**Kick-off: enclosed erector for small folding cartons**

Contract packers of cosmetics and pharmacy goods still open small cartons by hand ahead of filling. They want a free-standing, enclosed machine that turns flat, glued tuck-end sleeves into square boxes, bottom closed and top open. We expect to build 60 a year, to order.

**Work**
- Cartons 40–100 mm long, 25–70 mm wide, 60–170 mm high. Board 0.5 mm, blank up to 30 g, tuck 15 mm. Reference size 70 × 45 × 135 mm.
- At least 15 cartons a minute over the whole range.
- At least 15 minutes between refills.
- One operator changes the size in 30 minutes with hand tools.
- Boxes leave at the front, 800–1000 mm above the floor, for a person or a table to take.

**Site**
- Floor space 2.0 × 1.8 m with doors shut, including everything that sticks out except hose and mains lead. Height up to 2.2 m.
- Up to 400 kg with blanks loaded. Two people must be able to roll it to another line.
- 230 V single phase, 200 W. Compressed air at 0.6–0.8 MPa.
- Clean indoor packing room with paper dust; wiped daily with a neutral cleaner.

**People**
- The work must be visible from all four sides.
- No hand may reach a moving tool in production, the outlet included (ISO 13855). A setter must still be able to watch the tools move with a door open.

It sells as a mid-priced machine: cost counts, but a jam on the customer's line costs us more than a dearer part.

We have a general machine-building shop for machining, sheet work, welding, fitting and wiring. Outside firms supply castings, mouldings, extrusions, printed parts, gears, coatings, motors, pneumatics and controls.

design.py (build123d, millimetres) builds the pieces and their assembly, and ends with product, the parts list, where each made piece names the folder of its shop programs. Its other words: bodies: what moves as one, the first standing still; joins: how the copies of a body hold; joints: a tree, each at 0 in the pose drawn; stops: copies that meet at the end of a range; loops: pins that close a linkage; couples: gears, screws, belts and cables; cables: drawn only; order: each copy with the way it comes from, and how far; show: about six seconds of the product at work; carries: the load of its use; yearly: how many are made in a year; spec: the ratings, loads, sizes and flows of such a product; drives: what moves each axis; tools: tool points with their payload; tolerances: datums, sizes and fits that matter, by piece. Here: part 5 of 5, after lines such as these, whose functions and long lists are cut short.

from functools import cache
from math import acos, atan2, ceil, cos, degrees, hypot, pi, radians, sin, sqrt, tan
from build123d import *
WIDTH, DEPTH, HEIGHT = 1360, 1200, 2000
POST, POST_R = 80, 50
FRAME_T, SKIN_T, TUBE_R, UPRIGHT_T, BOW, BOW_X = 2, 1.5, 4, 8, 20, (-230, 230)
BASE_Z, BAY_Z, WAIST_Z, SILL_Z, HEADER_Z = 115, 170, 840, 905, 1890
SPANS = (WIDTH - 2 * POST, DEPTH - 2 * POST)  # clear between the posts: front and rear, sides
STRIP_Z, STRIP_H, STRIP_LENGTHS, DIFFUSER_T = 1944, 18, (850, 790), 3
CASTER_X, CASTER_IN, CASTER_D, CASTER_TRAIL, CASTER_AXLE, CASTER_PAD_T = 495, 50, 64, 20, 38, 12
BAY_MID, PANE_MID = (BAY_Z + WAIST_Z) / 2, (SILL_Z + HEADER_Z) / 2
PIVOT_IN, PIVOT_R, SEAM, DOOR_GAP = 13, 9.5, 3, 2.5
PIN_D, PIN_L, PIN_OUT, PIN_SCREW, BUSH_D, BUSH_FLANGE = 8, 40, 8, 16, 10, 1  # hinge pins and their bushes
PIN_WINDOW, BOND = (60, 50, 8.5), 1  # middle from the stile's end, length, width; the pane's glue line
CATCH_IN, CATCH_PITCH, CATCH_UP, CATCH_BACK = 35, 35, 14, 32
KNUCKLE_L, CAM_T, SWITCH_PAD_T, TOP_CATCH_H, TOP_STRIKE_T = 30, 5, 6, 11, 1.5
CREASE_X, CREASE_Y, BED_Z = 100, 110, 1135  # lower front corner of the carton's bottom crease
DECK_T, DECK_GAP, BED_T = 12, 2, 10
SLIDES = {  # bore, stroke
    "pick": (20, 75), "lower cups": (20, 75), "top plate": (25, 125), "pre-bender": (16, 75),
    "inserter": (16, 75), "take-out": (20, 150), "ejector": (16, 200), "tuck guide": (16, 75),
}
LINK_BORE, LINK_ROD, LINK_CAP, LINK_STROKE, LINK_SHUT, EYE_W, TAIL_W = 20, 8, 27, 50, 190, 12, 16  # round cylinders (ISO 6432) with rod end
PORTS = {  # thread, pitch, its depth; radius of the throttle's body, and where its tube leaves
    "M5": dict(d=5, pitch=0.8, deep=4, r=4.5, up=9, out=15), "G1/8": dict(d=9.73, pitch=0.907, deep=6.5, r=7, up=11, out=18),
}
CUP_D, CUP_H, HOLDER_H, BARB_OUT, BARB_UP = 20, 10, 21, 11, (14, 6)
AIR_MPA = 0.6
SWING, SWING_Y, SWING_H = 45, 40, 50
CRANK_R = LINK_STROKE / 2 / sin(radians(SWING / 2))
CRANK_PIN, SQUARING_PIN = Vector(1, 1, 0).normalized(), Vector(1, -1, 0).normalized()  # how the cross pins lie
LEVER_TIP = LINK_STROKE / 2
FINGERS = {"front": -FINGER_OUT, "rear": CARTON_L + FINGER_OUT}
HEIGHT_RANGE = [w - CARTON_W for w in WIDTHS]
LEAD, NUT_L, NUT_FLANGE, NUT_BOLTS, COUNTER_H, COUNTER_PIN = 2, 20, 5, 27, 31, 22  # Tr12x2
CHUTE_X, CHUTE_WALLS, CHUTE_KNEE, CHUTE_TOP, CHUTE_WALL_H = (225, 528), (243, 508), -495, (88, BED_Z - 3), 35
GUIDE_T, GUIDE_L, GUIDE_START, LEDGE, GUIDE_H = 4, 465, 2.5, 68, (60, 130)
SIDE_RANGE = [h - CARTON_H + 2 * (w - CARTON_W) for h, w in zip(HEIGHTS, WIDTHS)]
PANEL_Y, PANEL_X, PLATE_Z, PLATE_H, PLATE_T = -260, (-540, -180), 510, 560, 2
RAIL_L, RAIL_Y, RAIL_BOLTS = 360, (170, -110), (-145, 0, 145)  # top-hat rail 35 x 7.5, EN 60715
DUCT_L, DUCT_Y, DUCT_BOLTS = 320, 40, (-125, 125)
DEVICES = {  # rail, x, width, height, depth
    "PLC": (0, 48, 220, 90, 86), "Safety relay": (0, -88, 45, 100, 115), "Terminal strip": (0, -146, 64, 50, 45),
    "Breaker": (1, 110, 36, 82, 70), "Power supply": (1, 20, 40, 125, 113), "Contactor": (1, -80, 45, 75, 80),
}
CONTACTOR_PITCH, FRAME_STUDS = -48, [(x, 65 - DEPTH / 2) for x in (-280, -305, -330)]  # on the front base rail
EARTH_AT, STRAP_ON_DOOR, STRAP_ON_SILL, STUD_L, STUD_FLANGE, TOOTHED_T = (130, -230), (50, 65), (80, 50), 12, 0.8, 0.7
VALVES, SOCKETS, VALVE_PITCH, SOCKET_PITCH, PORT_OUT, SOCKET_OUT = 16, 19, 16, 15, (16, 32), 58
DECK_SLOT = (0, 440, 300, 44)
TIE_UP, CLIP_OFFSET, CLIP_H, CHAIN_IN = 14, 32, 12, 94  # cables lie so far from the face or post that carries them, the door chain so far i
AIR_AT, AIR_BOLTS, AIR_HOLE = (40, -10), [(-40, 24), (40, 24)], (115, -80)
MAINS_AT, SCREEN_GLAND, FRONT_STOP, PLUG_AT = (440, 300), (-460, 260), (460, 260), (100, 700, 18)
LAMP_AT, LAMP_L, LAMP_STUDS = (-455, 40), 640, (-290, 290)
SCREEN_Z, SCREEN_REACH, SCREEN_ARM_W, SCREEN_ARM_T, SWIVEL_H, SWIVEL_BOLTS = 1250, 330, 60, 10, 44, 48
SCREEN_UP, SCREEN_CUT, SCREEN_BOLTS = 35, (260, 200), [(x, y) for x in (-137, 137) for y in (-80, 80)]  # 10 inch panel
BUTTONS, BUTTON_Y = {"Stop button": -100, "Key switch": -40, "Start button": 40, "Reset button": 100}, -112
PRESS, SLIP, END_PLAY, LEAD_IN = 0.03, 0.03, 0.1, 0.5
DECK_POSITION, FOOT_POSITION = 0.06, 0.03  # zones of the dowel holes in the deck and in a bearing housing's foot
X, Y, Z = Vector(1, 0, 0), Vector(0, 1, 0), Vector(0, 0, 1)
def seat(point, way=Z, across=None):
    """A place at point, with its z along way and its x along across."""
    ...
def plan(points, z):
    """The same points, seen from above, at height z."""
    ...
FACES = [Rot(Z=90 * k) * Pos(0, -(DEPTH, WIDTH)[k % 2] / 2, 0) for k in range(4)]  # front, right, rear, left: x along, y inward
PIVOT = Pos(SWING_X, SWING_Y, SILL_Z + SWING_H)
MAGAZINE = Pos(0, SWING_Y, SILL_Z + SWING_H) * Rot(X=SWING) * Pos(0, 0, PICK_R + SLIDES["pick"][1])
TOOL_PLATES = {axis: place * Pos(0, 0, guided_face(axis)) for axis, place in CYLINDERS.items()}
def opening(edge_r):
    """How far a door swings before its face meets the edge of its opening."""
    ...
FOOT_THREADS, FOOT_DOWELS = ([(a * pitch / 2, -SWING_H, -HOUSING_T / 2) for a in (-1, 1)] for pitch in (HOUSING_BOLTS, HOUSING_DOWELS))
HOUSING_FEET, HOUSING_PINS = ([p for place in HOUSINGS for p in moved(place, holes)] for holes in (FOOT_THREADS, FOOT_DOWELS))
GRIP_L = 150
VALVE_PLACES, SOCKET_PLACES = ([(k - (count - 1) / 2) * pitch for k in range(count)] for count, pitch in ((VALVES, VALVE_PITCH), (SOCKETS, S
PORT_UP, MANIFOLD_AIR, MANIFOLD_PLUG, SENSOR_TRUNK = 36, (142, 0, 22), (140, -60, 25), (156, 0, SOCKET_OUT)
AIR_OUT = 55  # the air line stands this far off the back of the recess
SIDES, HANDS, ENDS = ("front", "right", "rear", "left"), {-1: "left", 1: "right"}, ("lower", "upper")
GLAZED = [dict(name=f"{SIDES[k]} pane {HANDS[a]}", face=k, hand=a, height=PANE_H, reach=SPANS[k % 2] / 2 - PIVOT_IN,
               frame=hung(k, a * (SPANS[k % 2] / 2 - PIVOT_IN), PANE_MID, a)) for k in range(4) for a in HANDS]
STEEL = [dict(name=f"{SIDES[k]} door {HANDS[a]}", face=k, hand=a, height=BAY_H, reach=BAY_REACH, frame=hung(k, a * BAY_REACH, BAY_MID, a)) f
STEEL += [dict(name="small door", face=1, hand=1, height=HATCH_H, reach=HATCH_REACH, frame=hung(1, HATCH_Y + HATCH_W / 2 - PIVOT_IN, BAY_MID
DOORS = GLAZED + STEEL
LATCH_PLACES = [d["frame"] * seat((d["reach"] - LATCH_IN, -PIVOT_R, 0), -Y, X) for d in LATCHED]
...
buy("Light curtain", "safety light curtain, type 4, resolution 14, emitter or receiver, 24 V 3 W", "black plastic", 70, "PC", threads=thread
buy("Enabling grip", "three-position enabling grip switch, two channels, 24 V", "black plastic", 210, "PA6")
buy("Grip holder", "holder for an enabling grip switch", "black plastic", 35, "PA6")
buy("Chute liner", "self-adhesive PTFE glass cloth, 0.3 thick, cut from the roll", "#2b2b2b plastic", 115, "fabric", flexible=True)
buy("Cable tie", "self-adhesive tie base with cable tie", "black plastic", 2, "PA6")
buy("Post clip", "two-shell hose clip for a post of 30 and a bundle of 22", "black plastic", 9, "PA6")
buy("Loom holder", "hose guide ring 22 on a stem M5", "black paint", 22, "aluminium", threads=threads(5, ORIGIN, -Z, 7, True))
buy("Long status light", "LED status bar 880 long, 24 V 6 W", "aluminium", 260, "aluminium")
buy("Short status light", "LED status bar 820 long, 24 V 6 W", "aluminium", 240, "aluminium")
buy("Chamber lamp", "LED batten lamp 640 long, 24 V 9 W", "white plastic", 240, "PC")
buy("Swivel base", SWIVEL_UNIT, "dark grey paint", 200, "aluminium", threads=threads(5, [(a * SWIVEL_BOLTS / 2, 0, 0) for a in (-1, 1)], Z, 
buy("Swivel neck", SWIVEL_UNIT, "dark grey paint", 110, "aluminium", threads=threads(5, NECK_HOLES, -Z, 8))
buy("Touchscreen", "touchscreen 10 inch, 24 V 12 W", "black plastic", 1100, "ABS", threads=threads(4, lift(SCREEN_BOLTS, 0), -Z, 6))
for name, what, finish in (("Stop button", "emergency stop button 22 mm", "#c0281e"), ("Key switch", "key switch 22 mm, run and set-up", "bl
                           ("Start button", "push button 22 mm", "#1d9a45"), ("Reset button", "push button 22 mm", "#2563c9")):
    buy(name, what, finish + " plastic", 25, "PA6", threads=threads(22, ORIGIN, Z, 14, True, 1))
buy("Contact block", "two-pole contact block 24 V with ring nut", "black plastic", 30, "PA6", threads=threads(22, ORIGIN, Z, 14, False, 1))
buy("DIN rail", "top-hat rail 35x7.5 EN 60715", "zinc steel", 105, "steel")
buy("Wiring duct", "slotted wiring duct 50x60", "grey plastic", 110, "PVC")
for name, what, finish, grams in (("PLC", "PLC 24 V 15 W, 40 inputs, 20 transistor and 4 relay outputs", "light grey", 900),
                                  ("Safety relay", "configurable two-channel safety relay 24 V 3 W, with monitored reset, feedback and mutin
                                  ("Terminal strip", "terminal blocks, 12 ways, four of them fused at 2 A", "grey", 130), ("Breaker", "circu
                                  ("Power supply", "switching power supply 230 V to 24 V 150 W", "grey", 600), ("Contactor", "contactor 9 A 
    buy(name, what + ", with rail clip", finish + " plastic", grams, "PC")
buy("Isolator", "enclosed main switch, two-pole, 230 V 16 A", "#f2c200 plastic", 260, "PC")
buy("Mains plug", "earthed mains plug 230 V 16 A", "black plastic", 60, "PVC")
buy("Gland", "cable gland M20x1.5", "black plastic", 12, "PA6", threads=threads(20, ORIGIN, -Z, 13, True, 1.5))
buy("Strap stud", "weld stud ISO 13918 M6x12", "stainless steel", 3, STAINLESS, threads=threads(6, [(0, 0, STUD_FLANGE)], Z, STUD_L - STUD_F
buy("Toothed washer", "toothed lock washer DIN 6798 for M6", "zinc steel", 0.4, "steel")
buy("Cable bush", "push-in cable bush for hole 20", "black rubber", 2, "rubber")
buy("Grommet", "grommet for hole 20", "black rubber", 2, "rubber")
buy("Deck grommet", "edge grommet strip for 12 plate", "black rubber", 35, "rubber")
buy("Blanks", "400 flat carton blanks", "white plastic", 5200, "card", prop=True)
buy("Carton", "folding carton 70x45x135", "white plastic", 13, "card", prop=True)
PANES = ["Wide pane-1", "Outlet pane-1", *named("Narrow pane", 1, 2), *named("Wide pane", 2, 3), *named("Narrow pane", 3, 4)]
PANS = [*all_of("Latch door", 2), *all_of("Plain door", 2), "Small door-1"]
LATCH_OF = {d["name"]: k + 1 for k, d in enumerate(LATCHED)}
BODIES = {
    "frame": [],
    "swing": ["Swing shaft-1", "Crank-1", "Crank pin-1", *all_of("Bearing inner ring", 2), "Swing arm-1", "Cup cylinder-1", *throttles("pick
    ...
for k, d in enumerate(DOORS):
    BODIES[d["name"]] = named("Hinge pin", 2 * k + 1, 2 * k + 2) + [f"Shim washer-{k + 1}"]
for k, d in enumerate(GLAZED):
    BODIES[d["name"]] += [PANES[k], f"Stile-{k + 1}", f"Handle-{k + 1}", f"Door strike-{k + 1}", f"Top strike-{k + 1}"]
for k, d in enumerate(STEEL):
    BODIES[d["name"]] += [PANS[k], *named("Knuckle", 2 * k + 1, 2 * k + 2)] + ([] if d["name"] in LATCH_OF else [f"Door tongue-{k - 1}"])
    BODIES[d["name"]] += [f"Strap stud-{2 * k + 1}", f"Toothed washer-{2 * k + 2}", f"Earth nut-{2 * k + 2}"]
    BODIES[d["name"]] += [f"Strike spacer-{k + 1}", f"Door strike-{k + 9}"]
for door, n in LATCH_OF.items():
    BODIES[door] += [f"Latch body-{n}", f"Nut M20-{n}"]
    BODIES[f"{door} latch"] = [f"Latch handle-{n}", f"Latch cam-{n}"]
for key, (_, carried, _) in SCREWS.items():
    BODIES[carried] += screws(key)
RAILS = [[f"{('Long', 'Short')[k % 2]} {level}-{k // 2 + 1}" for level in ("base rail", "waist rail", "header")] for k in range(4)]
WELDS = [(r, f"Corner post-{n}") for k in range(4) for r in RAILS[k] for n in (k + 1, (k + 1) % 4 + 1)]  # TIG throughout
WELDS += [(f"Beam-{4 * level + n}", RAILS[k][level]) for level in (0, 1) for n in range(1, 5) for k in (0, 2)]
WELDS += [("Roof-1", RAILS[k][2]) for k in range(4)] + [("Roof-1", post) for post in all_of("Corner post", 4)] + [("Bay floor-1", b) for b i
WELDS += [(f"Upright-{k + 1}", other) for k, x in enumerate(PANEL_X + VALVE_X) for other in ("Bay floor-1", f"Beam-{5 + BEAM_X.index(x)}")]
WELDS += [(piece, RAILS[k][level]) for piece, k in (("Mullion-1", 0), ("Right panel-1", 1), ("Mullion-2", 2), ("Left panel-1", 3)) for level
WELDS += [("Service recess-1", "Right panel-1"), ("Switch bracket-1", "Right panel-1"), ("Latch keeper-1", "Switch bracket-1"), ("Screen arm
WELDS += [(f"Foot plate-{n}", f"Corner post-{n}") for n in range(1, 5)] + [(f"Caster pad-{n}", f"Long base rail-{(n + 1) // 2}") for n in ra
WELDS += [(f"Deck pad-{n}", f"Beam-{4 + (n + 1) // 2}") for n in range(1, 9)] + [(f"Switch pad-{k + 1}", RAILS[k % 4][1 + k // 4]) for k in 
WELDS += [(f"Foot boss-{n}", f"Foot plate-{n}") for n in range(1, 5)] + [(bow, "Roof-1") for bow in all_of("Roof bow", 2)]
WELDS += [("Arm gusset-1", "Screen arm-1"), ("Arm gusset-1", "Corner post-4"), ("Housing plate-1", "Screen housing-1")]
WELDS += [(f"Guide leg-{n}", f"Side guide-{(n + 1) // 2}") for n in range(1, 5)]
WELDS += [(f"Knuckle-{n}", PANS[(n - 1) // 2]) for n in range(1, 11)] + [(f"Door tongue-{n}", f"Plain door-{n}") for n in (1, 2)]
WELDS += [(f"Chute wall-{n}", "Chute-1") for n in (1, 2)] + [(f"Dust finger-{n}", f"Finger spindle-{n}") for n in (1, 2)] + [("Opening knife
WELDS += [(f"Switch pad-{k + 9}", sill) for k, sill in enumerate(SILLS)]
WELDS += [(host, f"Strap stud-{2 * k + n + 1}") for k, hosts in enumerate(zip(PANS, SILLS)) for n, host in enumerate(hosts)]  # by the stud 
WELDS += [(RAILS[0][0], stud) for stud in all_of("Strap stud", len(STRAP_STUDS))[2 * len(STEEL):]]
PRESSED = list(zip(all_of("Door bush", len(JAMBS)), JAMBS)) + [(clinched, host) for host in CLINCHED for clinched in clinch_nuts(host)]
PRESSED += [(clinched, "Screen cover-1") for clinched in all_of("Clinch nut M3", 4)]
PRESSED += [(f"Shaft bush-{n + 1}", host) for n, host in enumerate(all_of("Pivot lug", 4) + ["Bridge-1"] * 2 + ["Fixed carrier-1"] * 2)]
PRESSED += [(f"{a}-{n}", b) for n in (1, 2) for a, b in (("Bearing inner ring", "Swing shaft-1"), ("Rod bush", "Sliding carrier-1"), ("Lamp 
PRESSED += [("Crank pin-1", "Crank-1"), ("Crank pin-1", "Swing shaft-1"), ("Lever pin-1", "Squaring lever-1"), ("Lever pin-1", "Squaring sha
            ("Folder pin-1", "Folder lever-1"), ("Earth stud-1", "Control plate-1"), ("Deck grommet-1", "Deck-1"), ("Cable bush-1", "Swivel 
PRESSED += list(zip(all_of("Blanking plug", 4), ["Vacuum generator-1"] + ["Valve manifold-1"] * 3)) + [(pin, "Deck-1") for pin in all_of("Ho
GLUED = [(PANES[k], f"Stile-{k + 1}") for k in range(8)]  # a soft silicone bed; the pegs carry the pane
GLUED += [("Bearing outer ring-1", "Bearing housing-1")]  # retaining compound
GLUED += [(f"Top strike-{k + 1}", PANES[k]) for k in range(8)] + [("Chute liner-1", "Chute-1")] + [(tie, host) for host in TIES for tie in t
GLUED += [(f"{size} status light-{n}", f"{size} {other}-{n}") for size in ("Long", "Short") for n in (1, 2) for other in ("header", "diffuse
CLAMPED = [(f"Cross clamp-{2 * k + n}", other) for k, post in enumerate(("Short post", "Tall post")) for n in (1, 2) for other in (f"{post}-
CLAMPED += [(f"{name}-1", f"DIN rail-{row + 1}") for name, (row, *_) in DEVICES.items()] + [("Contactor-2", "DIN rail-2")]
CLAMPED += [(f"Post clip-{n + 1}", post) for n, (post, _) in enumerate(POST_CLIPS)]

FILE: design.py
JOINS = [[a, b, how] for pairs, how in ((WELDS, "weld"), (PRESSED, "press"), (GLUED, "glue"), (CLAMPED, "clamp")) for a, b in pairs]
# Set screws, shoulder screws and the screws of all moving tools go in with thread-locker
JOINS += [["Carton-1", "Chute liner-1", "rests"], ["Follower-1", "Blanks-1", "rests"], ["Enabling grip-1", "Grip holder-1", "rests"]]

# ---------------------------------------------------------------- joints and drives
JOINTS, STOPS, LOOPS, DRIVES, COUPLES = [], [], [], [], []


def joint(name, kind, on, place, direction=Z, span=None, **more):
    JOINTS.append({"name": name, "type": kind, "on": on, "moves": name, "at": point(place), "axis": way(place, direction), **({"range": list(span)} if span else {}), **more})


def stop(name, at, *between):
    STOPS.append({"joint": name, "at": at, "between": list(between)})


def drive(name, by, rated, speed):
    DRIVES.append({"joint": name, "by": by, "rated": round(rated, 1), "peak": round(rated * 4 / 3, 1), "speed": speed})  # peak: at 0.8 MPa


def thrust(bore):
    return AIR_MPA * pi * bore**2 / 4


EMPTIED = {"front pane left": 90, "front pane right": 90, "load": GUIDE_L + 15}
joint("load", "slide", "frame", FOLLOWER, Z, (0, EMPTIED["load"]), comes_out=True, holds_by="hand", after={"front pane left": 90, "front pane right": 90})
stop("load", 0, "Blanks-1", "Retainer-1")
for k, (name, copy) in enumerate(zip(LIPS, RETAINER_COPIES)):
    guide_copy = f"{('Side', 'Top')[k % 2]} guide-{k // 2 + 1}"
    joint(name, "slide", SCREWS[name][1], RETAINERS[k], X * MOUTH[k // 2] * MOUTH[k % 2], HEIGHT_RANGE, holds_by=[copy, guide_copy])
    for end, screw in zip(HEIGHT_RANGE[::-1], screws(name)):
        stop(name, end, copy, screw)
for n, (slide, screw, span, sense, first) in enumerate((("carriage", "height screw", HEIGHT_RANGE, -1, {}), ("side guide", "side screw", SIDE_RANGE, 1, {"after": EMPTIED | dict.fromkeys(LIPS, HEIGHT_RANGE[0])}))):
    pair = [f"Lead nut-{n + 1}", f"{screw.capitalize()}-1"]  # the thread locks itself
    joint(slide, "slide", "frame", NUTS[n], -sense * Z, span, holds_by=pair, **first)
    joint(screw, "hinge", "frame", ADJUSTERS[n], Z, sorted(sense * end * 360 / LEAD for end in span), holds_by=[f"Clamping plate-{n + 1}", pair[1]], **first)
    COUPLES.append({"follows": slide, "drive": screw, "ratio": sense * LEAD / 360, "between": pair, "unit": True})
    for end in span:
        stop(slide, end, *pair)
# For another carton the left guide's carrier is pushed along its rods, and guides, wall, rear finger and cups in their slots; they are drawn fast
joint("swing", "hinge", "frame", PIVOT, X, (0, SWING))
joint("squaring", "hinge", "frame", LINKS["squaring"], Z, (0, 90), after={"swing": SWING})
FIRST = {"top plate": {"after": {"swing": SWING}}, "inserter": {"after": {"tuck guide": SLIDES["tuck guide"][1]}}}  # the PLC waits for their reed switches
for axis, on, piece, n, speed in (("pick", "swing", "Cup", 1, 300), ("lower cups", "frame", "Cup", 2, 300), ("top plate", "carriage", "Head", 1, 400),
                                  ("pre-bender", "frame", "Tuck", 1, 300), ("inserter", "frame", "Tuck", 2, 300), ("tuck guide", "frame", "Tuck", 3, 300),
                                  ("take-out", "frame", "Take-out", 1, 400), ("ejector", "frame", "Ejector", 1, 400)):
    pair, (bore, stroke) = [f"{piece} cylinder-{n}", f"{piece} slide-{n}"], SLIDES[axis]
    joint(axis, "slide", on, TOOL_PLATES[axis], Z, (0, stroke), **FIRST.get(axis, {}))
    drive(axis, pair, thrust(bore), speed)  # pushing; it pulls with three quarters of this
    stop(axis, 0, *pair)
    stop(axis, stroke, *pair)
joint("folder", "hinge", "top plate", LINKS["folder"], Z, (0, 90))
for n, (name, on, arm, speed) in enumerate((("squaring", "frame", LEVER_TIP, 300), ("folder", "top plate", LEVER_TIP, 300),
                                            ("swing", "frame", CRANK_R * cos(radians(SWING / 2)), 90)), 1):
    pair, span = [f"Link cylinder-{n}", f"Link rod-{n}"], (-LINK_STROKE, 0) if name == "swing" else (0, LINK_STROKE)
    joint(f"{name} barrel", "hinge", on, BARRELS[name], X)
    joint(f"{name} rod", "slide", f"{name} barrel", BARRELS[name], Z, span)
    LOOPS.append({"between": [f"{name} rod", name], "at": point(ROD_PLACES[name], (0, 0, LINK_SHUT)), "axis": way(BARRELS[name], X)})
    drive(name, pair, (thrust(LINK_BORE) - thrust(LINK_ROD)) * arm / 1000, speed)  # pulling, on the shortest lever
    for end in span:
        stop(f"{name} rod", end, *pair)
stop("swing", 0, "Crank-1", "Shock absorber-1")
stop("swing", SWING, "Crank-1", "Shock absorber-2")
for n, (name, direction) in enumerate(zip(FINGERS, (-Z, Z))):
    joint(f"{name} finger", "hinge", "top plate", VANES[n], direction, (0, 90))
    drive(f"{name} finger", [f"Finger actuator-{n + 1}", f"Finger rotor-{n + 1}"], 1.7, 360)
joint("screen", "hinge", "frame", SWIVEL, -Z, (0, 90), holds_by=["Swivel neck-1", "Swivel base-1"])
stop("screen", 0, "Swivel neck-1", "Swivel base-1")
stop("screen", 90, "Swivel neck-1", "Swivel base-1")
for n, place in enumerate(CASTER_PLACES):
    joint(f"caster {n + 1}", "hinge", "frame", place * Pos(0, CASTER_TRAIL, CASTER_AXLE), X)  # the fork also swivels
for k, d in enumerate(DOORS):
    name, small = d["name"], d["name"] == "small door"
    latched, wide = name.replace("door right", "door left"), opening(0 if small else 2 * FRAME_T)
    first = {} if k < 8 else {f"{latched} latch": 90} | ({latched: 90} if latched != name else {})
    leaf = f"Stile-{k + 1}" if k < 8 else PANS[k - 8]
    joint(name, "hinge", "frame", d["frame"], -Z, (0, wide), **({"after": first} if first else {}))
    stop(name, wide, leaf, "Right panel-1" if small else f"Corner post-{(d['face'] + (d['hand'] > 0)) % 4 + 1}")
    if k < 8:
        stop(name, 0, f"Door strike-{k + 1}", f"Door switch-{k + 1}")  # where the switch's magnet also holds it shut
    else:
        stop(name, 0, *((leaf, "Latch keeper-1") if small else (leaf if latched == name else f"Mullion-{d['face'] // 2 + 1}", f"Door tongue-{d['face'] // 2 + 1}")))
for (door, n), place in zip(LATCH_OF.items(), LATCH_PLACES):
    joint(f"{door} latch", "hinge", door, place, Z, holds_by=[f"Latch handle-{n}", f"Latch body-{n}"])  # stops inside it allow a quarter turn


# ---------------------------------------------------------------- order of assembly
def put(copies, direction=None, travel=60, path=None):
    copies = [copies] if isinstance(copies, str) else list(copies)
    if path:
        return [{"put": copies, "path": [list(Vector(move)) for move in path]}]
    return [{"put": copies, **({"from": list(Vector(direction)), "travel": travel} if direction is not None else {})}]


def group(name, steps, direction, travel=60, path=None):
    """Built aside, then brought in as one."""
    return [{"group": name, "steps": steps}] + put("@" + name, direction, travel, path)


def drive_in(*keys, via=()):
    """Screws go in along their axes; via is the rest of their way, outward."""
    steps = []
    for key in keys:
        screw, _, places = SCREWS[key]
        axis, travel = Vector(way(places[0])), int(screw.replace("x", " ").split()[-1]) + 12
        steps += put(screws(key), axis, travel, [axis * travel, *via] if via else None)
    return steps


def throttled(axis):
    return put(throttles(axis), way(THROTTLES[axis][0]), 20)


def cylinder(axis, piece, n):
    return put([f"{piece} cylinder-{n}", f"{piece} slide-{n}"]) + throttled(axis)


def linkage(name):
    n = list(BARRELS).index(name) + 1
    steps = put([f"Link cylinder-{n}", f"Link rod-{n}"]) + throttled(name)
    return group(f"{name} drive", steps, way(BARRELS[name], Y), 80) + drive_in(f"{name} tail", f"{name} eye")


def clinched(sheet, back):
    return put(sheet) + put(clinch_nuts(sheet), back, 10)


def wall_frame(k):
    return put(f"Corner post-{k + 1}") + put(RAILS[k], way(FACES[k], X)) + put(f"Corner post-{k + 2}", way(FACES[k], X))


WELDING = (
    wall_frame(0) + put(RAILS[1] + RAILS[3] + all_of("Beam", 8), Y) + group("rear frame", wall_frame(2), Y)
    + [step for n in range(1, 5) for step in group(f"foot plate {n}", put(f"Foot plate-{n}") + put(f"Foot boss-{n}", Z, 20), -Z)]
    + put(all_of("Caster pad", 4), -Z) + put(all_of("Deck pad", 8) + all_of("Switch pad", 4), Z)
    + [step for k, face in enumerate(FACES) for step in put(f"Switch pad-{k + 5}", path=[-Z * 30, Vector(way(face, -Y)) * 100])]
    + [step for k, sill in enumerate(SWITCH_SILLS[:-1]) for step in put(f"Switch pad-{k + 9}", path=[Z * 10, Vector(way(sill, -Y)) * 100])]
    + put("Bay floor-1", path=[Z * 10, -Y * DEPTH]) + put(all_of("Upright", 4), X, 60)
    + put("Mullion-1", -Y, 80) + put("Mullion-2", Y, 80) + put("Left panel-1", -X)
    + group("right side", put("Right panel-1") + group("box", clinched("Switch bracket-1", -X) + put("Latch keeper-1", X) + put("Switch pad-13", path=[Z * 10, X * 100]), -X)
            + group("recess", clinched("Service recess-1", -X), -X), X, 200)
    + put("Screen arm-1", way(SCREEN_ARM, X)) + put("Arm gusset-1", -Z)
    + group("roof", put("Roof-1") + put(all_of("Lamp stud", 2), Z, 20) + put(all_of("Roof bow", 2), -Z), Z)
)
STANDING_UP = [step for n in range(1, 5) for step in group(f"foot {n}", put([f"Foot-{n}", f"Foot pad-{n}"]) + put(f"Lock nut-{n}", Z, 80), -Z, 80)
               + put([f"Caster fork-{n}", f"Caster wheel-{n}"], -Z, 30)]


def lug(n):
    return group(f"lug {n}", put(f"Pivot lug-{n}") + put(f"Shaft bush-{n}", way(LUG_BUSHES[n - 1]), 20), way(LUG_BUSHES[n - 1], -Z), 50)


def finger(n, name):
    spindle = put(f"Finger spindle-{n}") + put(f"Dust finger-{n}", -Z, 20)
    steps = (put(f"Finger bracket-{n}") + put([f"Finger actuator-{n}", f"Finger rotor-{n}"], Z, 40) + drive_in(f"{name} actuator")
             + throttled(f"{name} finger") + group(f"{name} finger", spindle, -Z, 30) + drive_in(f"{name} spindle"))
    return group(f"{name} finger unit", steps, -X, 100) + drive_in(f"{name} bracket")


def adjuster(n, name):
    outward = way(ADJUSTERS[n - 1])
    lock = put(f"Clamping plate-{n}") + put(f"Clamp lever-{n}", way(ADJUSTERS[n - 1], -Y), 30)
    clip = put(f"Washer M10-{n}", outward, 80) + put(f"Screw clip-{n}", way(ADJUSTERS[n - 1], X), 20)
    return clip + group(f"{name} lock", lock, outward, 80) + put(f"Position counter-{n}", outward, 60) + put(f"Handwheel-{n}", outward, 40) + drive_in(f"{name} wheel")


def guide(n, side):
    up, down = way(MAGAZINE, Y), way(MAGAZINE, -Y)
    return (group(f"{side} guide", put(f"Side guide-{n}") + put(named("Guide leg", 2 * n - 1, 2 * n), down), up, 80) + drive_in(f"{side} guide")
            + put(f"Top guide-{n}", up, 170) + drive_in(f"{side} top guide")
            + put(RETAINER_COPIES[2 * n - 2], down, 30) + put(RETAINER_COPIES[2 * n - 1], up, 30) + drive_in(f"{side} lower retainer", f"{side} upper retainer"))

HEAD_STEPS = (
    put("Top plate-1")
    + group("folder", put("Folder lever-1") + put("Folder pin-1", Y, 45) + put("Folder plate-1", way(FOLDER, -Z), 20) + drive_in("folder plate") + lug(3) + lug(4), Z)
    + drive_in("folder lugs") + put("Anchor-2", Z) + drive_in("folder anchor") + linkage("folder")
    + finger(1, "front") + finger(2, "rear") + put("Tuck blade-1", -X, 80) + drive_in("tuck blade") + put("Loom holder-1", Z, 20)
)
CARRIAGE_STEPS = (
    put("Carriage-1") + put(all_of("Bush block", 2), Y) + drive_in("bush blocks") + put("Nut plate-1", Z) + drive_in("nut plate")
    + put(["Height screw-1", "Lead nut-1"], Z, 70) + drive_in("height nut")
    + group("head drive", cylinder("top plate", "Head", 1) + put(ties("Head cylinder-1"), Z, 20), -Y) + drive_in("head cylinder") + group("head", HEAD_STEPS, -Z) + drive_in("top plate")
)
SQUARING_STEPS = (put("Squaring shaft-1") + put("Squaring plate-1", Z, 20) + drive_in("squaring plate") + lug(1) + lug(2)
                  + put("Squaring lever-1", -X, 30) + put("Lever pin-1", way(LINKS["squaring"] * Rot(Z=45), Y), 30))
BED_STEPS = (
    put("Bed-1") + put(all_of("Column", 2), Z) + drive_in("columns") + put("Tuck tongue-1", -X, 30) + drive_in("tongue")
    + put(all_of("Station eye", 2), -Z, 30)
    + group("squaring", SQUARING_STEPS, -Z) + drive_in("squaring lugs") + put("Anchor-1", -Z) + drive_in("squaring anchor") + linkage("squaring")
    + group("take-out", cylinder("take-out", "Take-out", 1) + put("Take-out arm-1", -X) + drive_in("take-out arm")
            + put(["Cup holder-3", "Take-out cup-1"], Z) + drive_in("take-out cup"), -Z) + drive_in("take-out cylinder")
    + group("tuck guide", cylinder("tuck guide", "Tuck", 3) + put(all_of("Tuck guide", 2), X) + drive_in("tuck guides"), -Z) + drive_in("guide cylinder")
    + group("inserter", cylinder("inserter", "Tuck", 2) + put("Inserter-1", X) + drive_in("inserter"), Z) + drive_in("inserter cylinder")
    + group("ejector", cylinder("ejector", "Ejector", 1) + put("Ejector pad-1", -Y) + drive_in("ejector pad"), Z) + drive_in("ejector cylinder")
    + put("Rear wall-1", Z) + drive_in("rear wall") + put(all_of("Bed leg", 5), -Z) + put(all_of("Leg washer", 5), Z) + drive_in("bed") + put(named("Post clip", 3, 4), -Z, 220)
    + group("carriage", CARRIAGE_STEPS, Z, 320)
    + group("bridge", put("Bridge-1") + put("Shaft bush-5", -Z, 20) + put("Shaft bush-6", Z, 20), Z, 100) + drive_in("bridge") + adjuster(1, "height")
)
SWING_STEPS = (
    put("Swing shaft-1")
    + [step for n, side in ((1, -X), (2, X)) for step in group(f"housing {n}", put(f"Bearing housing-{n}") + put("Wave washer-1", -side, 30) * (n - 1)
       + put([f"Bearing outer ring-{n}", f"Bearing inner ring-{n}"], -side, 30), side, 60)]
    + put("Crank-1", -X, 30) + put("Crank pin-1", way(CRANK, -CRANK_PIN), 45) + put("Swing arm-1", -Y) + drive_in("swing arm")
    + group("pick", cylinder("pick", "Cup", 1) + put("Pick bar-1", Z) + drive_in("pick bar")
            + [step for n in (1, 2) for step in put([f"Cup holder-{n}", f"Suction cup-{n}"], Z)] + drive_in("pick cups"), Z, 120) + drive_in("pick cylinder")
)
MAGAZINE_STEPS = (
    put("Fixed carrier-1") + put("Shaft bush-7", X, 20) + put("Shaft bush-8", -X, 20) + put(all_of("Magazine rod", 2), X, 160) + drive_in("fixed carrier")
    + put(named("Cross clamp", 1, 3), -X, 80) + put(named("Cross clamp", 2, 4), X, 300) + drive_in("rod clamps")
    + group("sliding carrier", put("Sliding carrier-1") + put(all_of("Rod bush", 2), X, 30) + put(["Side screw-1", "Lead nut-2"], -X, 130) + drive_in("side nut"), X, 160)
    + adjuster(2, "side") + guide(1, "left") + guide(2, "right") + put("Magazine eye-1", -X, 30)
)
DECK_STEPS = (
    put("Deck-1") + put(all_of("Housing dowel", 4) + ["Deck grommet-1"] + ties("Deck-1"), Z, 30) + put(all_of("Shock absorber", 2), Z, 40)
    + put(all_of("Vacuum generator", 3), Z) + drive_in("generators") + put("Blanking plug-1", Z, 15)
    + group("chute", put("Chute-1") + put(all_of("Chute wall", 2), Z) + put("Chute liner-1", Z), Z) + drive_in("chute")
    + put("Grip holder-1", Z) + drive_in("grip holder") + put("Enabling grip-1", Z)
    + group("lower cups", cylinder("lower cups", "Cup", 2) + put("Lower bar-1", Z) + drive_in("lower bar")
            + [step for n in (1, 2) for step in put([f"Cup stem-{n}", f"Lower cup-{n}"], Z)], Z)
    + group("pre-bender", cylinder("pre-bender", "Tuck", 1) + group("anvil", put("Tuck anvil-1") + put("Opening knife-1", X), Z) + drive_in("anvil"), Z) + drive_in("standing cylinders")
    + group("bed", BED_STEPS, Z, 260) + put(all_of("Leg washer", 10)[5:], -Z) + drive_in("legs")
    + group("swing", SWING_STEPS, None, path=[Z * 15, -Y * 130, -X * 30, Z * 300]) + drive_in("housings") + put("Anchor-3", Z) + drive_in("swing anchor") + linkage("swing")
    + put(all_of("Short post", 2) + all_of("Tall post", 3), Z) + drive_in("magazine posts", "loom post")
    + put("Post clip-1", Z, 360) + put(named("Post clip", 2, 5), Z, 90) + group("magazine", MAGAZINE_STEPS, Z, 80) + drive_in("post clamps")
)


def earthed(n):
    """The toothed washer and nut of an earth stud; all but the first stud are welded on here."""
    along = way(EARTH_SEATS[n - 1])
    return put(f"Strap stud-{n - 1}", along, 20) * (n > 1) + put(f"Toothed washer-{n}", along, 20) + put(f"Earth nut-{n}", along, 20)


def door(k):
    d, ends = DOORS[k], (2 * k + 1, 2 * k + 2)
    name, inward, toward_seam = d["name"], *(Vector(way(d["frame"], axis)) for axis in (Y, X))
    if k < 8:
        steps = (put(f"Stile-{k + 1}") + put(PANES[k], toward_seam, 30) + drive_in(f"{name} pegs") + put(f"Handle-{k + 1}", -inward) + drive_in(f"{name} handle")
                 + put([f"Door strike-{k + 1}", f"Top strike-{k + 1}"], inward) + drive_in(f"{name} strike"))
    else:
        steps = put(PANS[k - 8]) + put(named("Knuckle", *[n - 16 for n in ends]), inward) + earthed(2 * k - 14)
        steps += put(f"Strike spacer-{k - 7}", inward) + put(f"Door strike-{k + 1}", inward) + drive_in(f"{name} strike")
        if name in LATCH_OF:
            steps += put([f"Latch body-{LATCH_OF[name]}", f"Latch handle-{LATCH_OF[name]}"], -inward) + put(f"Nut M20-{LATCH_OF[name]}", inward)
        else:
            steps += put(f"Door tongue-{k - 9}", inward)
    steps = put(f"Door bush-{ends[0]}", Z, 10) + put(f"Door bush-{ends[1]}", -Z, 10) + put(f"Thrust washer-{k + 1}", Z, 10) + group(name, steps, -inward, 120)
    steps += put(f"Shim washer-{k + 1}", -inward, 30)
    for n, end, place in zip(ends, ENDS, door_ends([d], DOOR_GAP + PIN_WINDOW[0])):
        drawn_back = Vector(way(place)) * (PIN_WINDOW[0] - PIN_L / 2 + PIN_OUT)
        steps += put(f"Hinge pin-{n}", path=[drawn_back, inward * 30, *way_out(k, place.position.Z)])
        steps += drive_in(f"{name} {end} pin", via=[Vector(way(place)) * (PIN_WINDOW[0] - PIN_SCREW), inward * 13, *way_out(k, place.position.Z)])
    if name in LATCH_OF:
        via = way_out(k, BAY_MID, latch=True)
        steps += put(f"Latch cam-{LATCH_OF[name]}", path=[inward * 20, *via]) + drive_in(f"{name} cam", via=via)
    return steps


def way_out(k, z, latch=False):
    """From behind a door that is hung: out of the bay before the deck is in, out of the chamber by the front, at last by the outlet."""
    d = DOORS[k]
    inward, toward_seam = (Vector(way(d["frame"], axis)) for axis in (Y, X))
    if d["name"] == "small door":
        return [inward * 25, -Y * (130 if latch else 300), -Y * 40 + inward * 120, Z * (PANE_MID - z), X * 400]
    if k >= 8:
        return [inward * 50, toward_seam * (-40 if latch else 120), Z * (PANE_MID - z), -inward * 300]
    if d["face"]:
        return [inward * 50, toward_seam * 30, Z * (HEADER_Z - 100 - z), inward * 80, -Y * DEPTH]
    across = CHUTE_WALLS[1] - 25 - d["frame"].position.X
    return [inward * 30, Z * (HEADER_Z - 100 - z), X * across, Y * 390, Z * (BED_Z + 70 - HEADER_Z), Vector(0, -355, -135), -Y * 200]


CONTROL_STEPS = (
    clinched("Control plate-1", Y) + put("Earth stud-1", Y, 25) + earthed(1) + put(all_of("DIN rail", 2) + ["Wiring duct-1"], -Y) + drive_in("rails", "duct")
    + [step for copy in ("Terminal strip-1", "Safety relay-1", "PLC-1", "Contactor-2", "Contactor-1", "Power supply-1", "Breaker-1") for step in put(copy, X, RAIL_L + 20)]
)
VALVE_STEPS = (
    clinched("Valve plate-1", -Y) + put(["Valve manifold-1", "Dump valve-1", "Set-up valve-1", *ties("Valve plate-1")], Y) + drive_in("valves")
    + put("Sensor block-1", Y) + drive_in("sensor block") + put(named("Blanking plug", 2, 3, 4), Z, 15)
)
GUARD_STEPS = (
    put("Outlet guard-1") + put("Light curtain-1", X, 30) + put("Light curtain-2", -X, 30) + drive_in("left curtain", "right curtain")
    + put(["Station eye-3", *ties("Outlet guard-1")], way(CHUTE_EYE, -Z), 30) + put("Eye nut-1", way(CHUTE_EYE), 20)
)
SCREEN_STEPS = (
    put(["Swivel base-1", "Swivel neck-1"], Z) + drive_in("swivel") + group("housing", put("Screen housing-1") + put("Housing plate-1", X), Z)
    + drive_in("screen housing") + put("Cable bush-1", Z, 20)
    + put(["Touchscreen-1"] + [f"{name}-1" for name in BUTTONS], -X) + drive_in("touchscreen") + put(all_of("Contact block", len(BUTTONS)), X, 70)
    + group("cover", put("Screen cover-1") + put(named("Clinch nut M3", 1, 2), Y, 10) + put(named("Clinch nut M3", 3, 4), -Y, 10), X, 30)
    + drive_in("cover left", "cover right")
)
LIGHTS = [step for k, face in enumerate(FACES) for size, inward in [(("Long", "Short")[k % 2], Vector(way(face, Y)))]
          for step in put(f"{size} status light-{k // 2 + 1}", path=[inward * 100, -Z * 200, -inward * 300]) + put(f"{size} diffuser-{k // 2 + 1}", -inward, 20)]
SWITCHES = [step for k, face in enumerate(FACES) for outward in [Vector(way(face, -Y))]
            for step in put(named("Door switch", 2 * k + 1, 2 * k + 2) + named("Top catch", 2 * k + 1, 2 * k + 2), outward, 100)
            + drive_in(f"{SIDES[k]} switches", f"{SIDES[k]} catches", via=[outward * 100])]
STEEL_SWITCHES = [step for k, d in enumerate(STEEL) for outward in [Vector(way(SWITCH_SILLS[k], -Y))]
                  for step in put(f"Door switch-{k + 9}", outward, 100) + drive_in(f"{d['name']} switch", via=[outward * 100])]
ORDER = (
    WELDING + STANDING_UP + LIGHTS + put("Chamber lamp-1", path=[-Z * 300, -X * 400]) + put(all_of("Nut M4", 2), path=[-Z * 300, -X * 400])
    + [step for tie, place in zip(ties("Bay floor-1"), TIES["Bay floor-1"]) for step in put(tie, path=[Z * 150, X * (100 - place.position.X), -Y * DEPTH])]
    + [step for k in range(len(FRAME_STUDS)) for step in earthed(2 * len(STEEL) + k + 2)]
    + put("Stop button-2", -X, 30) + put("Contact block-5", path=[X * 150, -Y * 300]) + group("controls", CONTROL_STEPS, -Y, 400) + drive_in("control plate")
    + group("valves", VALVE_STEPS, None, path=[Y * 30, X * 260, Y * 250]) + drive_in("valve plate")
    + put("Grommet-1", X, 20) + put(["Regulator-1", "Filter bowl-1", "Gauge-1", "Shut-off valve-1"], X, 160) + drive_in("air unit")
    + put("Isolator-1", X, 160) + drive_in("isolator")
    + [step for n, place in enumerate(GLANDS) for step in put(f"Gland-{n + 1}", way(place), 30) + put(f"Nut M20-{n + 4}", way(place, -Z), 25)]
    + STEEL_SWITCHES + [step for k in range(len(STEEL)) for step in earthed(2 * k + 3)] + [step for k in (10, 11, 8, 9, 12) for step in door(k)]
    + group("machine", DECK_STEPS, None, path=[Z * 40, -Y * DEPTH])
    + put(all_of("Leg washer", 13)[10:], path=[Z * 30, -Y * 200]) + drive_in("deck front", via=[-Y * 200])
    + put(all_of("Leg washer", 17)[13:], path=[Z * 30, Y * 200]) + drive_in("deck rear", via=[Y * 200])
    + group("guard", GUARD_STEPS, None, path=[Z * 8, -Y * 440]) + drive_in("guard", via=[-Y * 400]) + SCREEN_STEPS + SWITCHES
    + put("Blanks-1", way(MAGAZINE), GUIDE_L + 10) + group("follower", put("Follower-1") + put(all_of("Shoe", 2), way(MAGAZINE, -Y)) + drive_in("follower"), way(MAGAZINE), 80)
    + put("Carton-1", path=[Z * 10, -Y * 100]) + [step for k in (*range(2, 8), 0, 1) for step in door(k)] + put("Mains plug-1", Y)
)

# ---------------------------------------------------------------- tubes and wires
# Mains, 230 V, 0.9 A, 3 x 1.5 mm2: plug, gland, isolator, breaker 6 A, power supply. Earth goes to a welded stud of its own on the frame;
#   two more lead to the control plate and the power supply, and a strap to each steel door.
# Rail A, 24 V, 6.3 A from the power supply to the terminal strip, 1.5 mm2. From there three feeds and rail B go out, each fused at 2 A:
#   1.5 A to the PLC, for itself, the touchscreen (by the screen cable), 26 reed switches, 3 vacuum switches and 3 eyes (by the sensor block's trunk) and the chute's eye;
#   1.4 A to the PLC's relay outputs, for the status lights and the chamber lamp;
#   1.4 A to the safety relay, for itself, the 13 door switches, the light curtain, both contactors, the dump valve and the set-up valve.
# Rail B, 24 V, 0.6 A, passes both contactors in series. It feeds the PLC outputs that work the 16 valves by the D-sub cable.
# Both stop buttons, the door switches, the light curtain, the key switch, the enabling grip and the reset button go to the safety relay, on two channels.
#   A stop drops both contactors and both spools of the dump valve. Power and air come back only on reset, and only if the contactors' mirror contacts
#   and the spools' switches showed that all four had dropped. The PLC then holds each valve as it stood, and homes one axis after another on start.
# The relay mutes the curtain's lower beams for 0.6 s after each stroke of the ejector; the PLC holds all tools still until the whole curtain is active and clear. While two cartons, or one long one, lie in the outlet, the chute's eye holds the cycle.
# For setting up, the key switch drops the set-up valve: 0.2 MPa, at most 130 N on any slide, and half speed, 200 mm/s. The doors may then stand open,
#   and the air is on only while the enabling grip is held half pressed; its lead reaches every door. Start is an input, through the screen cable.
# Air, 0.6 to 0.8 MPa: hose, shut-off, filter, regulator, dump valve, set-up valve, manifold; one valve and two tubes for each drive, one for each generator.
#   A pilot check on the head's lifting side keeps it from dropping when the air is dumped. It cannot press, it can be lifted by hand, and a button bleeds it.
CABLES = []
TUBE, SUCTION, SIGNAL, CORD = (4, "#2563c9 plastic"), (4, "white plastic"), (3, "dark grey plastic"), (9, "black rubber")
CONTROL, TRUNK, AIR_LINE = (4.5, "grey plastic"), (9, "grey plastic"), (8, "#2563c9 plastic")
LIVE, NEUTRAL, EARTH, PLUS, MINUS = ((3, f"{colour} plastic") for colour in ("#6b3e1e", "#4aa3df", "#9acd32", "#c0281e", "#14306e"))


def cable(kind, *route, bend=30):
    """route: corners, each fast to the body last named, at first the frame. A corner is rounded over bend on each side, or as far as there is room."""
    body, corners, through = "frame", [], []
    for item in route:
        if isinstance(item, str):
            body = item
        else:
            corners.append((body, Vector(item)))
    runs = [b - a for (_, a), (_, b) in zip(corners, corners[1:])]
    room = [run.length * (0.95 if k in (0, len(runs) - 1) else 0.49) for k, run in enumerate(runs)]
    for k, (body, corner) in enumerate(corners):
        reach = min(bend, *room[k - 1:k + 1]) if 0 < k < len(runs) else 0
        for n, side in ((k - 1, -1), (k, 1)):
            if 0 <= n < len(runs):
                heading = runs[n].normalized()
                through.append([body, point(Pos(corner + heading * side * reach)), way(Pos(), heading)])
    CABLES.append({"d": kind[0], "finish": kind[1], "through": through})


def into(socket, reach=45):
    """The last two corners of a cable that ends on a socket."""
    return [point(socket, (0, 0, reach)), point(socket)]


def out_of(socket, reach=45):
    return into(socket, reach)[::-1]


def terminal(name, x, side):
    """On a rail device's upper (1) or lower (-1) row; x from the middle of the control plate."""
    return CONTROLS * seat((x, RAIL_Y[DEVICES[name][0]] + side * DEVICES[name][3] / 2, PLATE_T + 25), Y * side)


def hop(kind, a, b, reach=30):
    cable(kind, *out_of(a, reach), *into(b, reach))


SIDE_BY_SIDE = [Vector(p) for p in ((2, 2, 2), (-2, -2, 2), (2, -2, -2), (-2, 2, -2))]  # four strands of a bundle, whichever axis it follows
EYES = dict(zip(("station eye", "outlet eye", "magazine eye"), BED_EYE_PLACES + [MAGAZINE_EYE]))
valves = iter(VALVE_PLACES)
for n, (socket, (name, (on_deck, _, route))) in enumerate(zip(SOCKET_PLACES, LOOMS.items())):
    if name in EYES:
        lead, tubes = EYES[name] * seat((0, 0, -55), -Z), []
    elif name in NIPPLES:
        lead, tubes = NIPPLES[name][1], NIPPLES[name][:1]
    else:
        lead, tubes = REEDS[name][0], [valve * seat((PORTS[PORT_OF[name]]["out"], 0, PORTS[PORT_OF[name]]["up"]), X) for valve in THROTTLES[name]]
        for second in REEDS[name][1:]:
            cable(SIGNAL, *[body for body in route if isinstance(body, str)], *out_of(lead, 14), *into(second, 14))
    x = next(valves) if tubes else None
    cores = [(PLUS, 1.6), (MINUS, -1.6)] if name in NIPPLES else [(SIGNAL, 0)]
    strands = [(kind, (socket + aside, PORT_UP, SOCKET_OUT), lead * Pos(aside, 0, 0)) for kind, aside in cores]
    strands += [(TUBE, (x, PORT_UP, z), end) for z, end in zip(PORT_OUT[::-1], tubes)]
    route = [p if isinstance(p, (str, Vector)) or on_deck else Vector(p) + SIDE_BY_SIDE[n % 4] * 2 for p in route]
    for (kind, start, end), aside in zip(strands, SIDE_BY_SIDE):
        course = [p if isinstance(p, str) else Vector(p) + aside for p in [(-socket, DECK_SLOT[1], WAIST_Z)] + ON_DECK[name] + route]
        cable(kind, *out_of(MANIFOLD * seat(start, Y), 50), *course, *into(end, 30 if "finger" in name or name == "pick" else 45), bend=35 if on_deck else 50)

BARBS = [holder * seat((BARB_OUT, 0, BARB_UP[k > 2]), X) for k, holder in enumerate(SHORT_HOLDERS + LONG_HOLDERS)]
for k in range(2):
    cable(SUCTION, *out_of(NIPPLES["pick vacuum"][2 + k], 130), (20, -90 - 6 * k, 1165), "pick", *into(BARBS[k], 130 + 6 * k), bend=70)
    cable(SUCTION, *out_of(NIPPLES["lower vacuum"][2 + k], 50), (255 + 6 * k, 200, 1000), "lower cups", (255 + 6 * k, 125, 1000),
          (255 + 6 * k, 125, BARBS[3].position.Z), *into(BARBS[3 + k], (70, 20)[k]), bend=22)
cable(SUCTION, *out_of(NIPPLES["take-out vacuum"][2], 60), (275, 200, 980), "take-out", (298, 190, 1040), *into(BARBS[2], 38))

# Air: the hose curls from the recess to the floor.
cable((12, "black rubber"), *out_of(AIR_UNIT * seat((-87, 0, AIR_OUT), -X), 62), (705, -315, 525), (760, -255, 440), (750, -170, 270), (700, -85, 315),
      (705, 10, 355), (735, 130, 350), (775, 280, 290), (812, 368, 160), (790, 270, 45), (715, 284, 6), (620, 310, 6), bend=90)
cable(AIR_LINE, *out_of(AIR_UNIT * seat((41, 0, AIR_OUT), X), 34), *[point(RECESS_PLACE, (*AIR_HOLE, z)) for z in (AIR_OUT + FRAME_T, -90)],
      *into(DUMP * seat((-38, 0, 30), -X), 350), bend=60)
cable(AIR_LINE, point(DUMP, (38, 0, 30)), point(SET_UP, (-38, 0, 30)))
cable(AIR_LINE, *out_of(SET_UP * seat((38, 0, 30), X), 100), *into(MANIFOLD * seat(MANIFOLD_AIR, X), 66), bend=60)

# Mains
SUPPLY_IN, SUPPLY_OUT = (ISOLATOR * seat((0, 50 * side, 30), Y * side) for side in (-1, 1))
cable(CORD, PLUG_AT, (PLUG_AT[0], 600, 5), (MAINS_AT[0], 480, 5), (*MAINS_AT, 5), (*MAINS_AT, 260), (480, 400, 350), (572, 390, 400), *into(SUPPLY_IN, 95), bend=60)
cable(CORD, *out_of(SUPPLY_OUT, 50), (572, 60, 645), (400, 60, 645), *MAINS_RUN, (-120, -287, 550),
      *into(terminal("Breaker", 112.5, 1), 109), bend=28)
INCOMING, TO_PLATE, TO_SUPPLY = (stud * Pos(0, 0, STUD_L) for stud in STRAP_STUDS[-3:])
cable(EARTH, *out_of(ISOLATOR * seat((-38, 0, 20), -X), 130), (410, 67, 545), *[Vector(p) - Z * 6 for p in MAINS_RUN], (-170, -330, 215), *into(INCOMING, 35))
hop(EARTH, TO_PLATE, CONTROLS * seat((*EARTH_AT, 15)), 45)
hop(EARTH, TO_SUPPLY, terminal("Power supply", 32, -1), 50)
for d, on_door, on_sill in zip(STEEL, STRAP_STUDS[::2], STRAP_STUDS[1::2]):
    cable(EARTH, d["name"], *out_of(on_door * Pos(0, 0, STUD_L), 90), "frame", *into(on_sill * Pos(0, 0, STUD_L), 80))
hop(LIVE, terminal("Breaker", 101, -1), terminal("Power supply", 20, -1), 38)
hop(NEUTRAL, terminal("Breaker", 119, -1), terminal("Power supply", 8, -1), 46)

# 24 V, through the duct and over the upper rail
for kind, x, shift in ((PLUS, 12.5, 0), (MINUS, 37.5, 4)):
    cable(kind, *out_of(terminal("Power supply", x, 1), 85 - shift), *into(terminal("Terminal strip", x - 175, -1), 107.5 + shift))
    cable(kind, *out_of(terminal("Terminal strip", -155 - 3 * shift, 1), 65 + 2 * shift), *into(terminal("PLC", -45 + 3 * shift, 1), 45 + 2 * shift))
    cable(kind, *out_of(terminal("Terminal strip", -132 - 2 * shift, 1), 45 + shift), *into(terminal("Safety relay", -108 + shift, 1), 20 + shift))
cable(PLUS, *out_of(terminal("Terminal strip", -175, 1), 81), *into(terminal("PLC", -22, 1), 61))
for x in (-85, -108):  # each contactor's coil and mirror contact
    cable(CONTROL, point(terminal("Safety relay", x, -1)), point(terminal("Contactor", x, 1)))
cable(PLUS, point(terminal("Terminal strip", -117, -1)), point(terminal("Contactor", -117, 1)))
hop(PLUS, terminal("Contactor", -117, -1), terminal("Contactor", -80, -1))
cable(PLUS, *out_of(terminal("Contactor", -62.5, 1), 125), *into(terminal("PLC", -37.5, -1), 72.5))
for valve, x, aside in zip((DUMP, SET_UP), (-90, -93), SIDE_BY_SIDE[1:]):  # their coils and switches
    course = [Vector(p) + aside * 1.2 for p in [(*VALVE_RUN[0][:2], PLATE_Z + DUCT_Y - 12), *VALVE_RUN, (*VALVE_RUN[-1][:2], 555)]]
    cable(CONTROL, *out_of(terminal("Safety relay", x, -1), 92), *course, *into(valve * seat((0, 75, 25), Y), 50))
for x, socket, z in ((110, MANIFOLD_PLUG, 815), (135, SENSOR_TRUNK, 827)):
    cable(TRUNK, *out_of(terminal("PLC", x, 1), z - 725), (x - 360, 300, z), (x - 400, 440, z), *into(MANIFOLD * seat(socket, X), 250 - x), bend=45)

# Screen and buttons, by the gland in the left panel and the bore of the swivel
for k, (start, end) in enumerate(((terminal("PLC", 20, 1), SCREEN * seat((0, SCREEN_UP + 1 - SCREEN_CUT[1] / 2, 30), -Y)),
                                  (terminal("Safety relay", -71, 1), SCREEN * seat((BUTTONS["Stop button"], BUTTON_Y + 15, 20), Y)))):
    pair = Y * (2.3 - 4.6 * k)
    outside = [pair + Vector(p) for p in (point(GLANDS[1], (0, 0, -100)), point(GLANDS[1], (0, 0, 100)), point(SWIVEL, (0, 0, -220)), point(SWIVEL, (0, 0, SWIVEL_H + 10)))]
    cable(CONTROL, *out_of(start, 90), (-450 - 10 * k, -100, 815), *outside, "screen", *[point(SCREEN, (-8, BUTTON_Y + 40, 25))] * k, *into(end, 25), bend=60)
cable(CONTROL, "screen", *[point(SCREEN, (BUTTONS["Start button"], y, 20)) for y in (BUTTON_Y + 15, SCREEN_UP + 1 - SCREEN_CUT[1] / 2)])
RESET, KEY_SWITCH = (SCREEN * seat((BUTTONS[name], BUTTON_Y - 15, 20), -Y) for name in ("Reset button", "Key switch"))
cable(CONTROL, "screen", *out_of(RESET, 16), *into(KEY_SWITCH, 16))
cable(CONTROL, "screen", *[point(SCREEN, (x, BUTTON_Y, 20)) for x in (BUTTONS["Stop button"] + 15, BUTTONS["Key switch"] - 15)])
cable(CONTROL, *out_of(STOP_PLACES[1] * seat((-15, 0, 20), -X), 60), *into(terminal("Safety relay", -68, 1), 50))


def up_the_post(x, y, top):
    """From the bay into the front left post by its open corner, up it, and out again."""
    door_way, shaft = Vector(x + 70, y + 70, 0), Vector(x, y, 0)
    return [door_way + Z * 790, shaft + Z * 790, shaft + Z * top, door_way + Z * top]


# Door switches and status lights: each a chain round the chamber, from the front by left and rear to the right
ROUND = (0, 3, 2, 1)
for start, z, face_y, pairs, lane in ((terminal("Safety relay", -76, 1), SILL_Z + SWITCH_PAD_T + 10, CATCH_BACK + 23, [[(43, 27), (-27, -43)]] * 2, CHAIN_IN),
                                      (terminal("PLC", -10, 1), STRIP_Z, FRAME_T + 12, [[(length / 2, -length / 2)] for length in STRIP_LENGTHS], 60)):
    route = [*out_of(start, 65), *up_the_post(-630 - z / 200, -550 - z / 200, z + 15), point(FACES[0], (-500, lane + 4.5, z))]
    for k in ROUND:
        for way_in, way_on in pairs[k % 2]:
            cable(CONTROL, *route, *into(FACES[k] * seat((way_in, face_y, z), Y), lane - face_y + 4.5 * (len(route) > 4)))
            route = out_of(FACES[k] * seat((way_on, face_y, z), Y), lane - face_y)
        route += [point(FACES[k], (CHAIN_IN - SPANS[k % 2] / 2 - POST, CHAIN_IN, z))]
cable(CONTROL, *out_of(terminal("PLC", 5, 1), 75), *up_the_post(-650, -570, HEIGHT - 16), *into(seat((LAMP_AT[0], LAMP_AT[1] + 45 - LAMP_L / 2, HEIGHT - 24), -Y), 100))

# The steel doors' switches: a chain over the bay floor, from the front by the small door to the rear
route = [*out_of(terminal("Safety relay", -82, -1), 99), (-575, -287, 531), (-575, -287, BAY_LANE), DOOR_RUNS[0][0]]
for k, reach, further in ((0, 75, []), (2, 75, [*DOOR_RUNS[1][1:], (590, 60, 333.5)]),
                          (4, 35, [(590, 380, 333.5), (590, 380, BAY_LANE), DOOR_RUNS[2][0]]), (1, 75, []), (3, 75, [])):
    way_in, way_on = (SWITCH_SILLS[k] * seat((x, CATCH_BACK + 23, SWITCH_PAD_T + 10), Y) for x in (-8, 8))
    cable(CONTROL, *route, *into(way_in, reach))
    route = [*out_of(way_on, reach), *further]

# The tunnel's light curtain and eye, by the same post and the ties along the front; the enabling grip's coiled lead is drawn short
OVER_THE_GUARD = [point(tie, (x, 0, TIE_UP)) for tie, x in zip((ROOF_TIES[0], *ROOF_TIES), (-70, 40, 115))]
for k, (start, course, end) in enumerate(((terminal("Safety relay", -98, 1), [], CURTAINS[0] * seat((0, 0, -12), -Z)),
                                          (terminal("Safety relay", -92, 1), OVER_THE_GUARD[::2], CURTAINS[1] * seat((0, 0, -12), -Z)),
                                          (terminal("PLC", 35, 1), [Vector(p) + Y * 4.5 for p in OVER_THE_GUARD[:2]], CHUTE_EYE * seat((0, 0, -55), -Z)))):
    lane = [point(FACES[0], (x, CHAIN_IN + 4.5 * (k - 1), DECK_LANE - 2.5)) for x in (-500, 150)]
    cable(CONTROL, *out_of(start, 55), *up_the_post(-615 - 5 * k, -545 + 5 * k, DECK_LANE + 12), *lane, *course, *into(end, 35))
cable(CONTROL, *out_of(terminal("Safety relay", -84, 1), 50), *up_the_post(-645, -540, DECK_LANE + 30), (-500, -400, 960), *into(GRIP * Pos(0, 0, 4 + GRIP_L), 70), bend=45)

# ---------------------------------------------------------------- one cycle of 3.6 s, from the start of the ejector's stroke
# A carton over 55 wide stands in the incoming blank's way: there the arm waits until it is down the chute.
TIMETABLE = [  # when each stroke starts, in seconds; its axis, and where it goes. Each waits for the one that clears its way.
    (0, "ejector", 200), (0.2, "lower cups", 75),  # push the last carton down the chute; take the blank over
    # From 0.5 to 1.1 the curtain's lower beams are muted, and every tool stands still
    (1.1, "take-out", 150), (1.1, "swing", SWING), (1.15, "ejector", 0),
    (1.5, "lower cups", 0),  # the blank's lid lies across the ejector's way: it is drawn down onto the take-out cup only behind the returning pad
    (1.65, "pick", 75), (2.0, "pick", 0),  # fetch the next blank
    (1.7, "pre-bender", 75), (1.85, "squaring", 90),  # the knife opens the sleeve, the plate squares it
    (1.95, "top plate", 125), (2.3, "pre-bender", 0),  # the blade wipes the tuck over the anvil
    (2.45, "front finger", 90), (2.45, "rear finger", 90), (2.45, "tuck guide", 75), (2.65, "folder", 90),  # the fingers hold the flaps until the panel covers them
    (2.9, "front finger", 0), (2.9, "rear finger", 0), (2.9, "inserter", 75),  # push the tuck home
    (3.15, "inserter", 0), (3.15, "folder", 0), (3.15, "top plate", 0), (3.2, "tuck guide", 0), (3.2, "squaring", 0),
    (3.2, "take-out", 0), (3.25, "swing", 0),  # bring the next blank in over the carton as it leaves; it arrives 0.15 into the next cycle
]
SET_UP_SPEED = 0.5


def cycle():
    """The timetable at the drives' set-up speed, as steps between the moments when a stroke starts or ends."""
    speeds, strokes, at = {d["joint"]: d["speed"] for d in DRIVES}, [], {}
    for start, axis, goal in TIMETABLE:
        seconds = ceil(20 * abs(goal - at.get(axis, 0)) / speeds[axis]) / 20
        strokes.append((start, round(start + seconds, 2), axis, at.get(axis, 0), goal))
        at[axis] = goal
    times = sorted({t for stroke in strokes for t in stroke[:2]})
    steps = [({axis: round(a + (b - a) * (now - start) / (end - start), 1) for start, end, axis, a, b in strokes if start < now <= end}, now - before)
             for before, now in zip(times, times[1:])]
    return [{**({"move": move, "steady": True} if move else {"light": True}), "seconds": round(seconds / SET_UP_SPEED, 2)} for move, seconds in steps]  # in the wait only the light is on


def swing_panes(angle):
    return [{"move": {d["name"]: angle for d in GLAZED[:4]}, "seconds": 0.5}]

product = {
    "name": "Enclosed",
    "yearly": 60,
    "pieces": PIECES,
    "bodies": BODIES,
    "joins": JOINS,
    "joints": JOINTS,
    "stops": STOPS,
    "loops": LOOPS,
    "couples": COUPLES,
    "drives": DRIVES,
    "tools": [{"on": "Cup holder-1", "at": point(SHORT_HOLDERS[0], (0, 0, HOLDER_H + CUP_H)), "payload_kg": 0.03}],
    "carries": [{"on": all_of("Side guide", 2), "newtons": 120}],
    "cables": CABLES,
    "order": ORDER,
    "tolerances": {  # so that both dowels of a pair go in
        "Deck": {"features": [{"at": list(p), "d": 6 - PRESS, "position": DECK_POSITION} for p in plan(HOUSING_PINS, -DECK_T / 2)]},
        "Bearing housing": {"features": [{"at": [x, y + 5, z], "d": 6 + SLIP, "position": FOOT_POSITION} for x, y, z in FOOT_DOWELS]},
    },
    "show": [{"light": True, "seconds": 0.2}] + swing_panes(100) + cycle() + swing_panes(0),
    "spec": {"size": [None, None, HEIGHT], "grams": 340000, "volts": 230, "watts": 200},
}
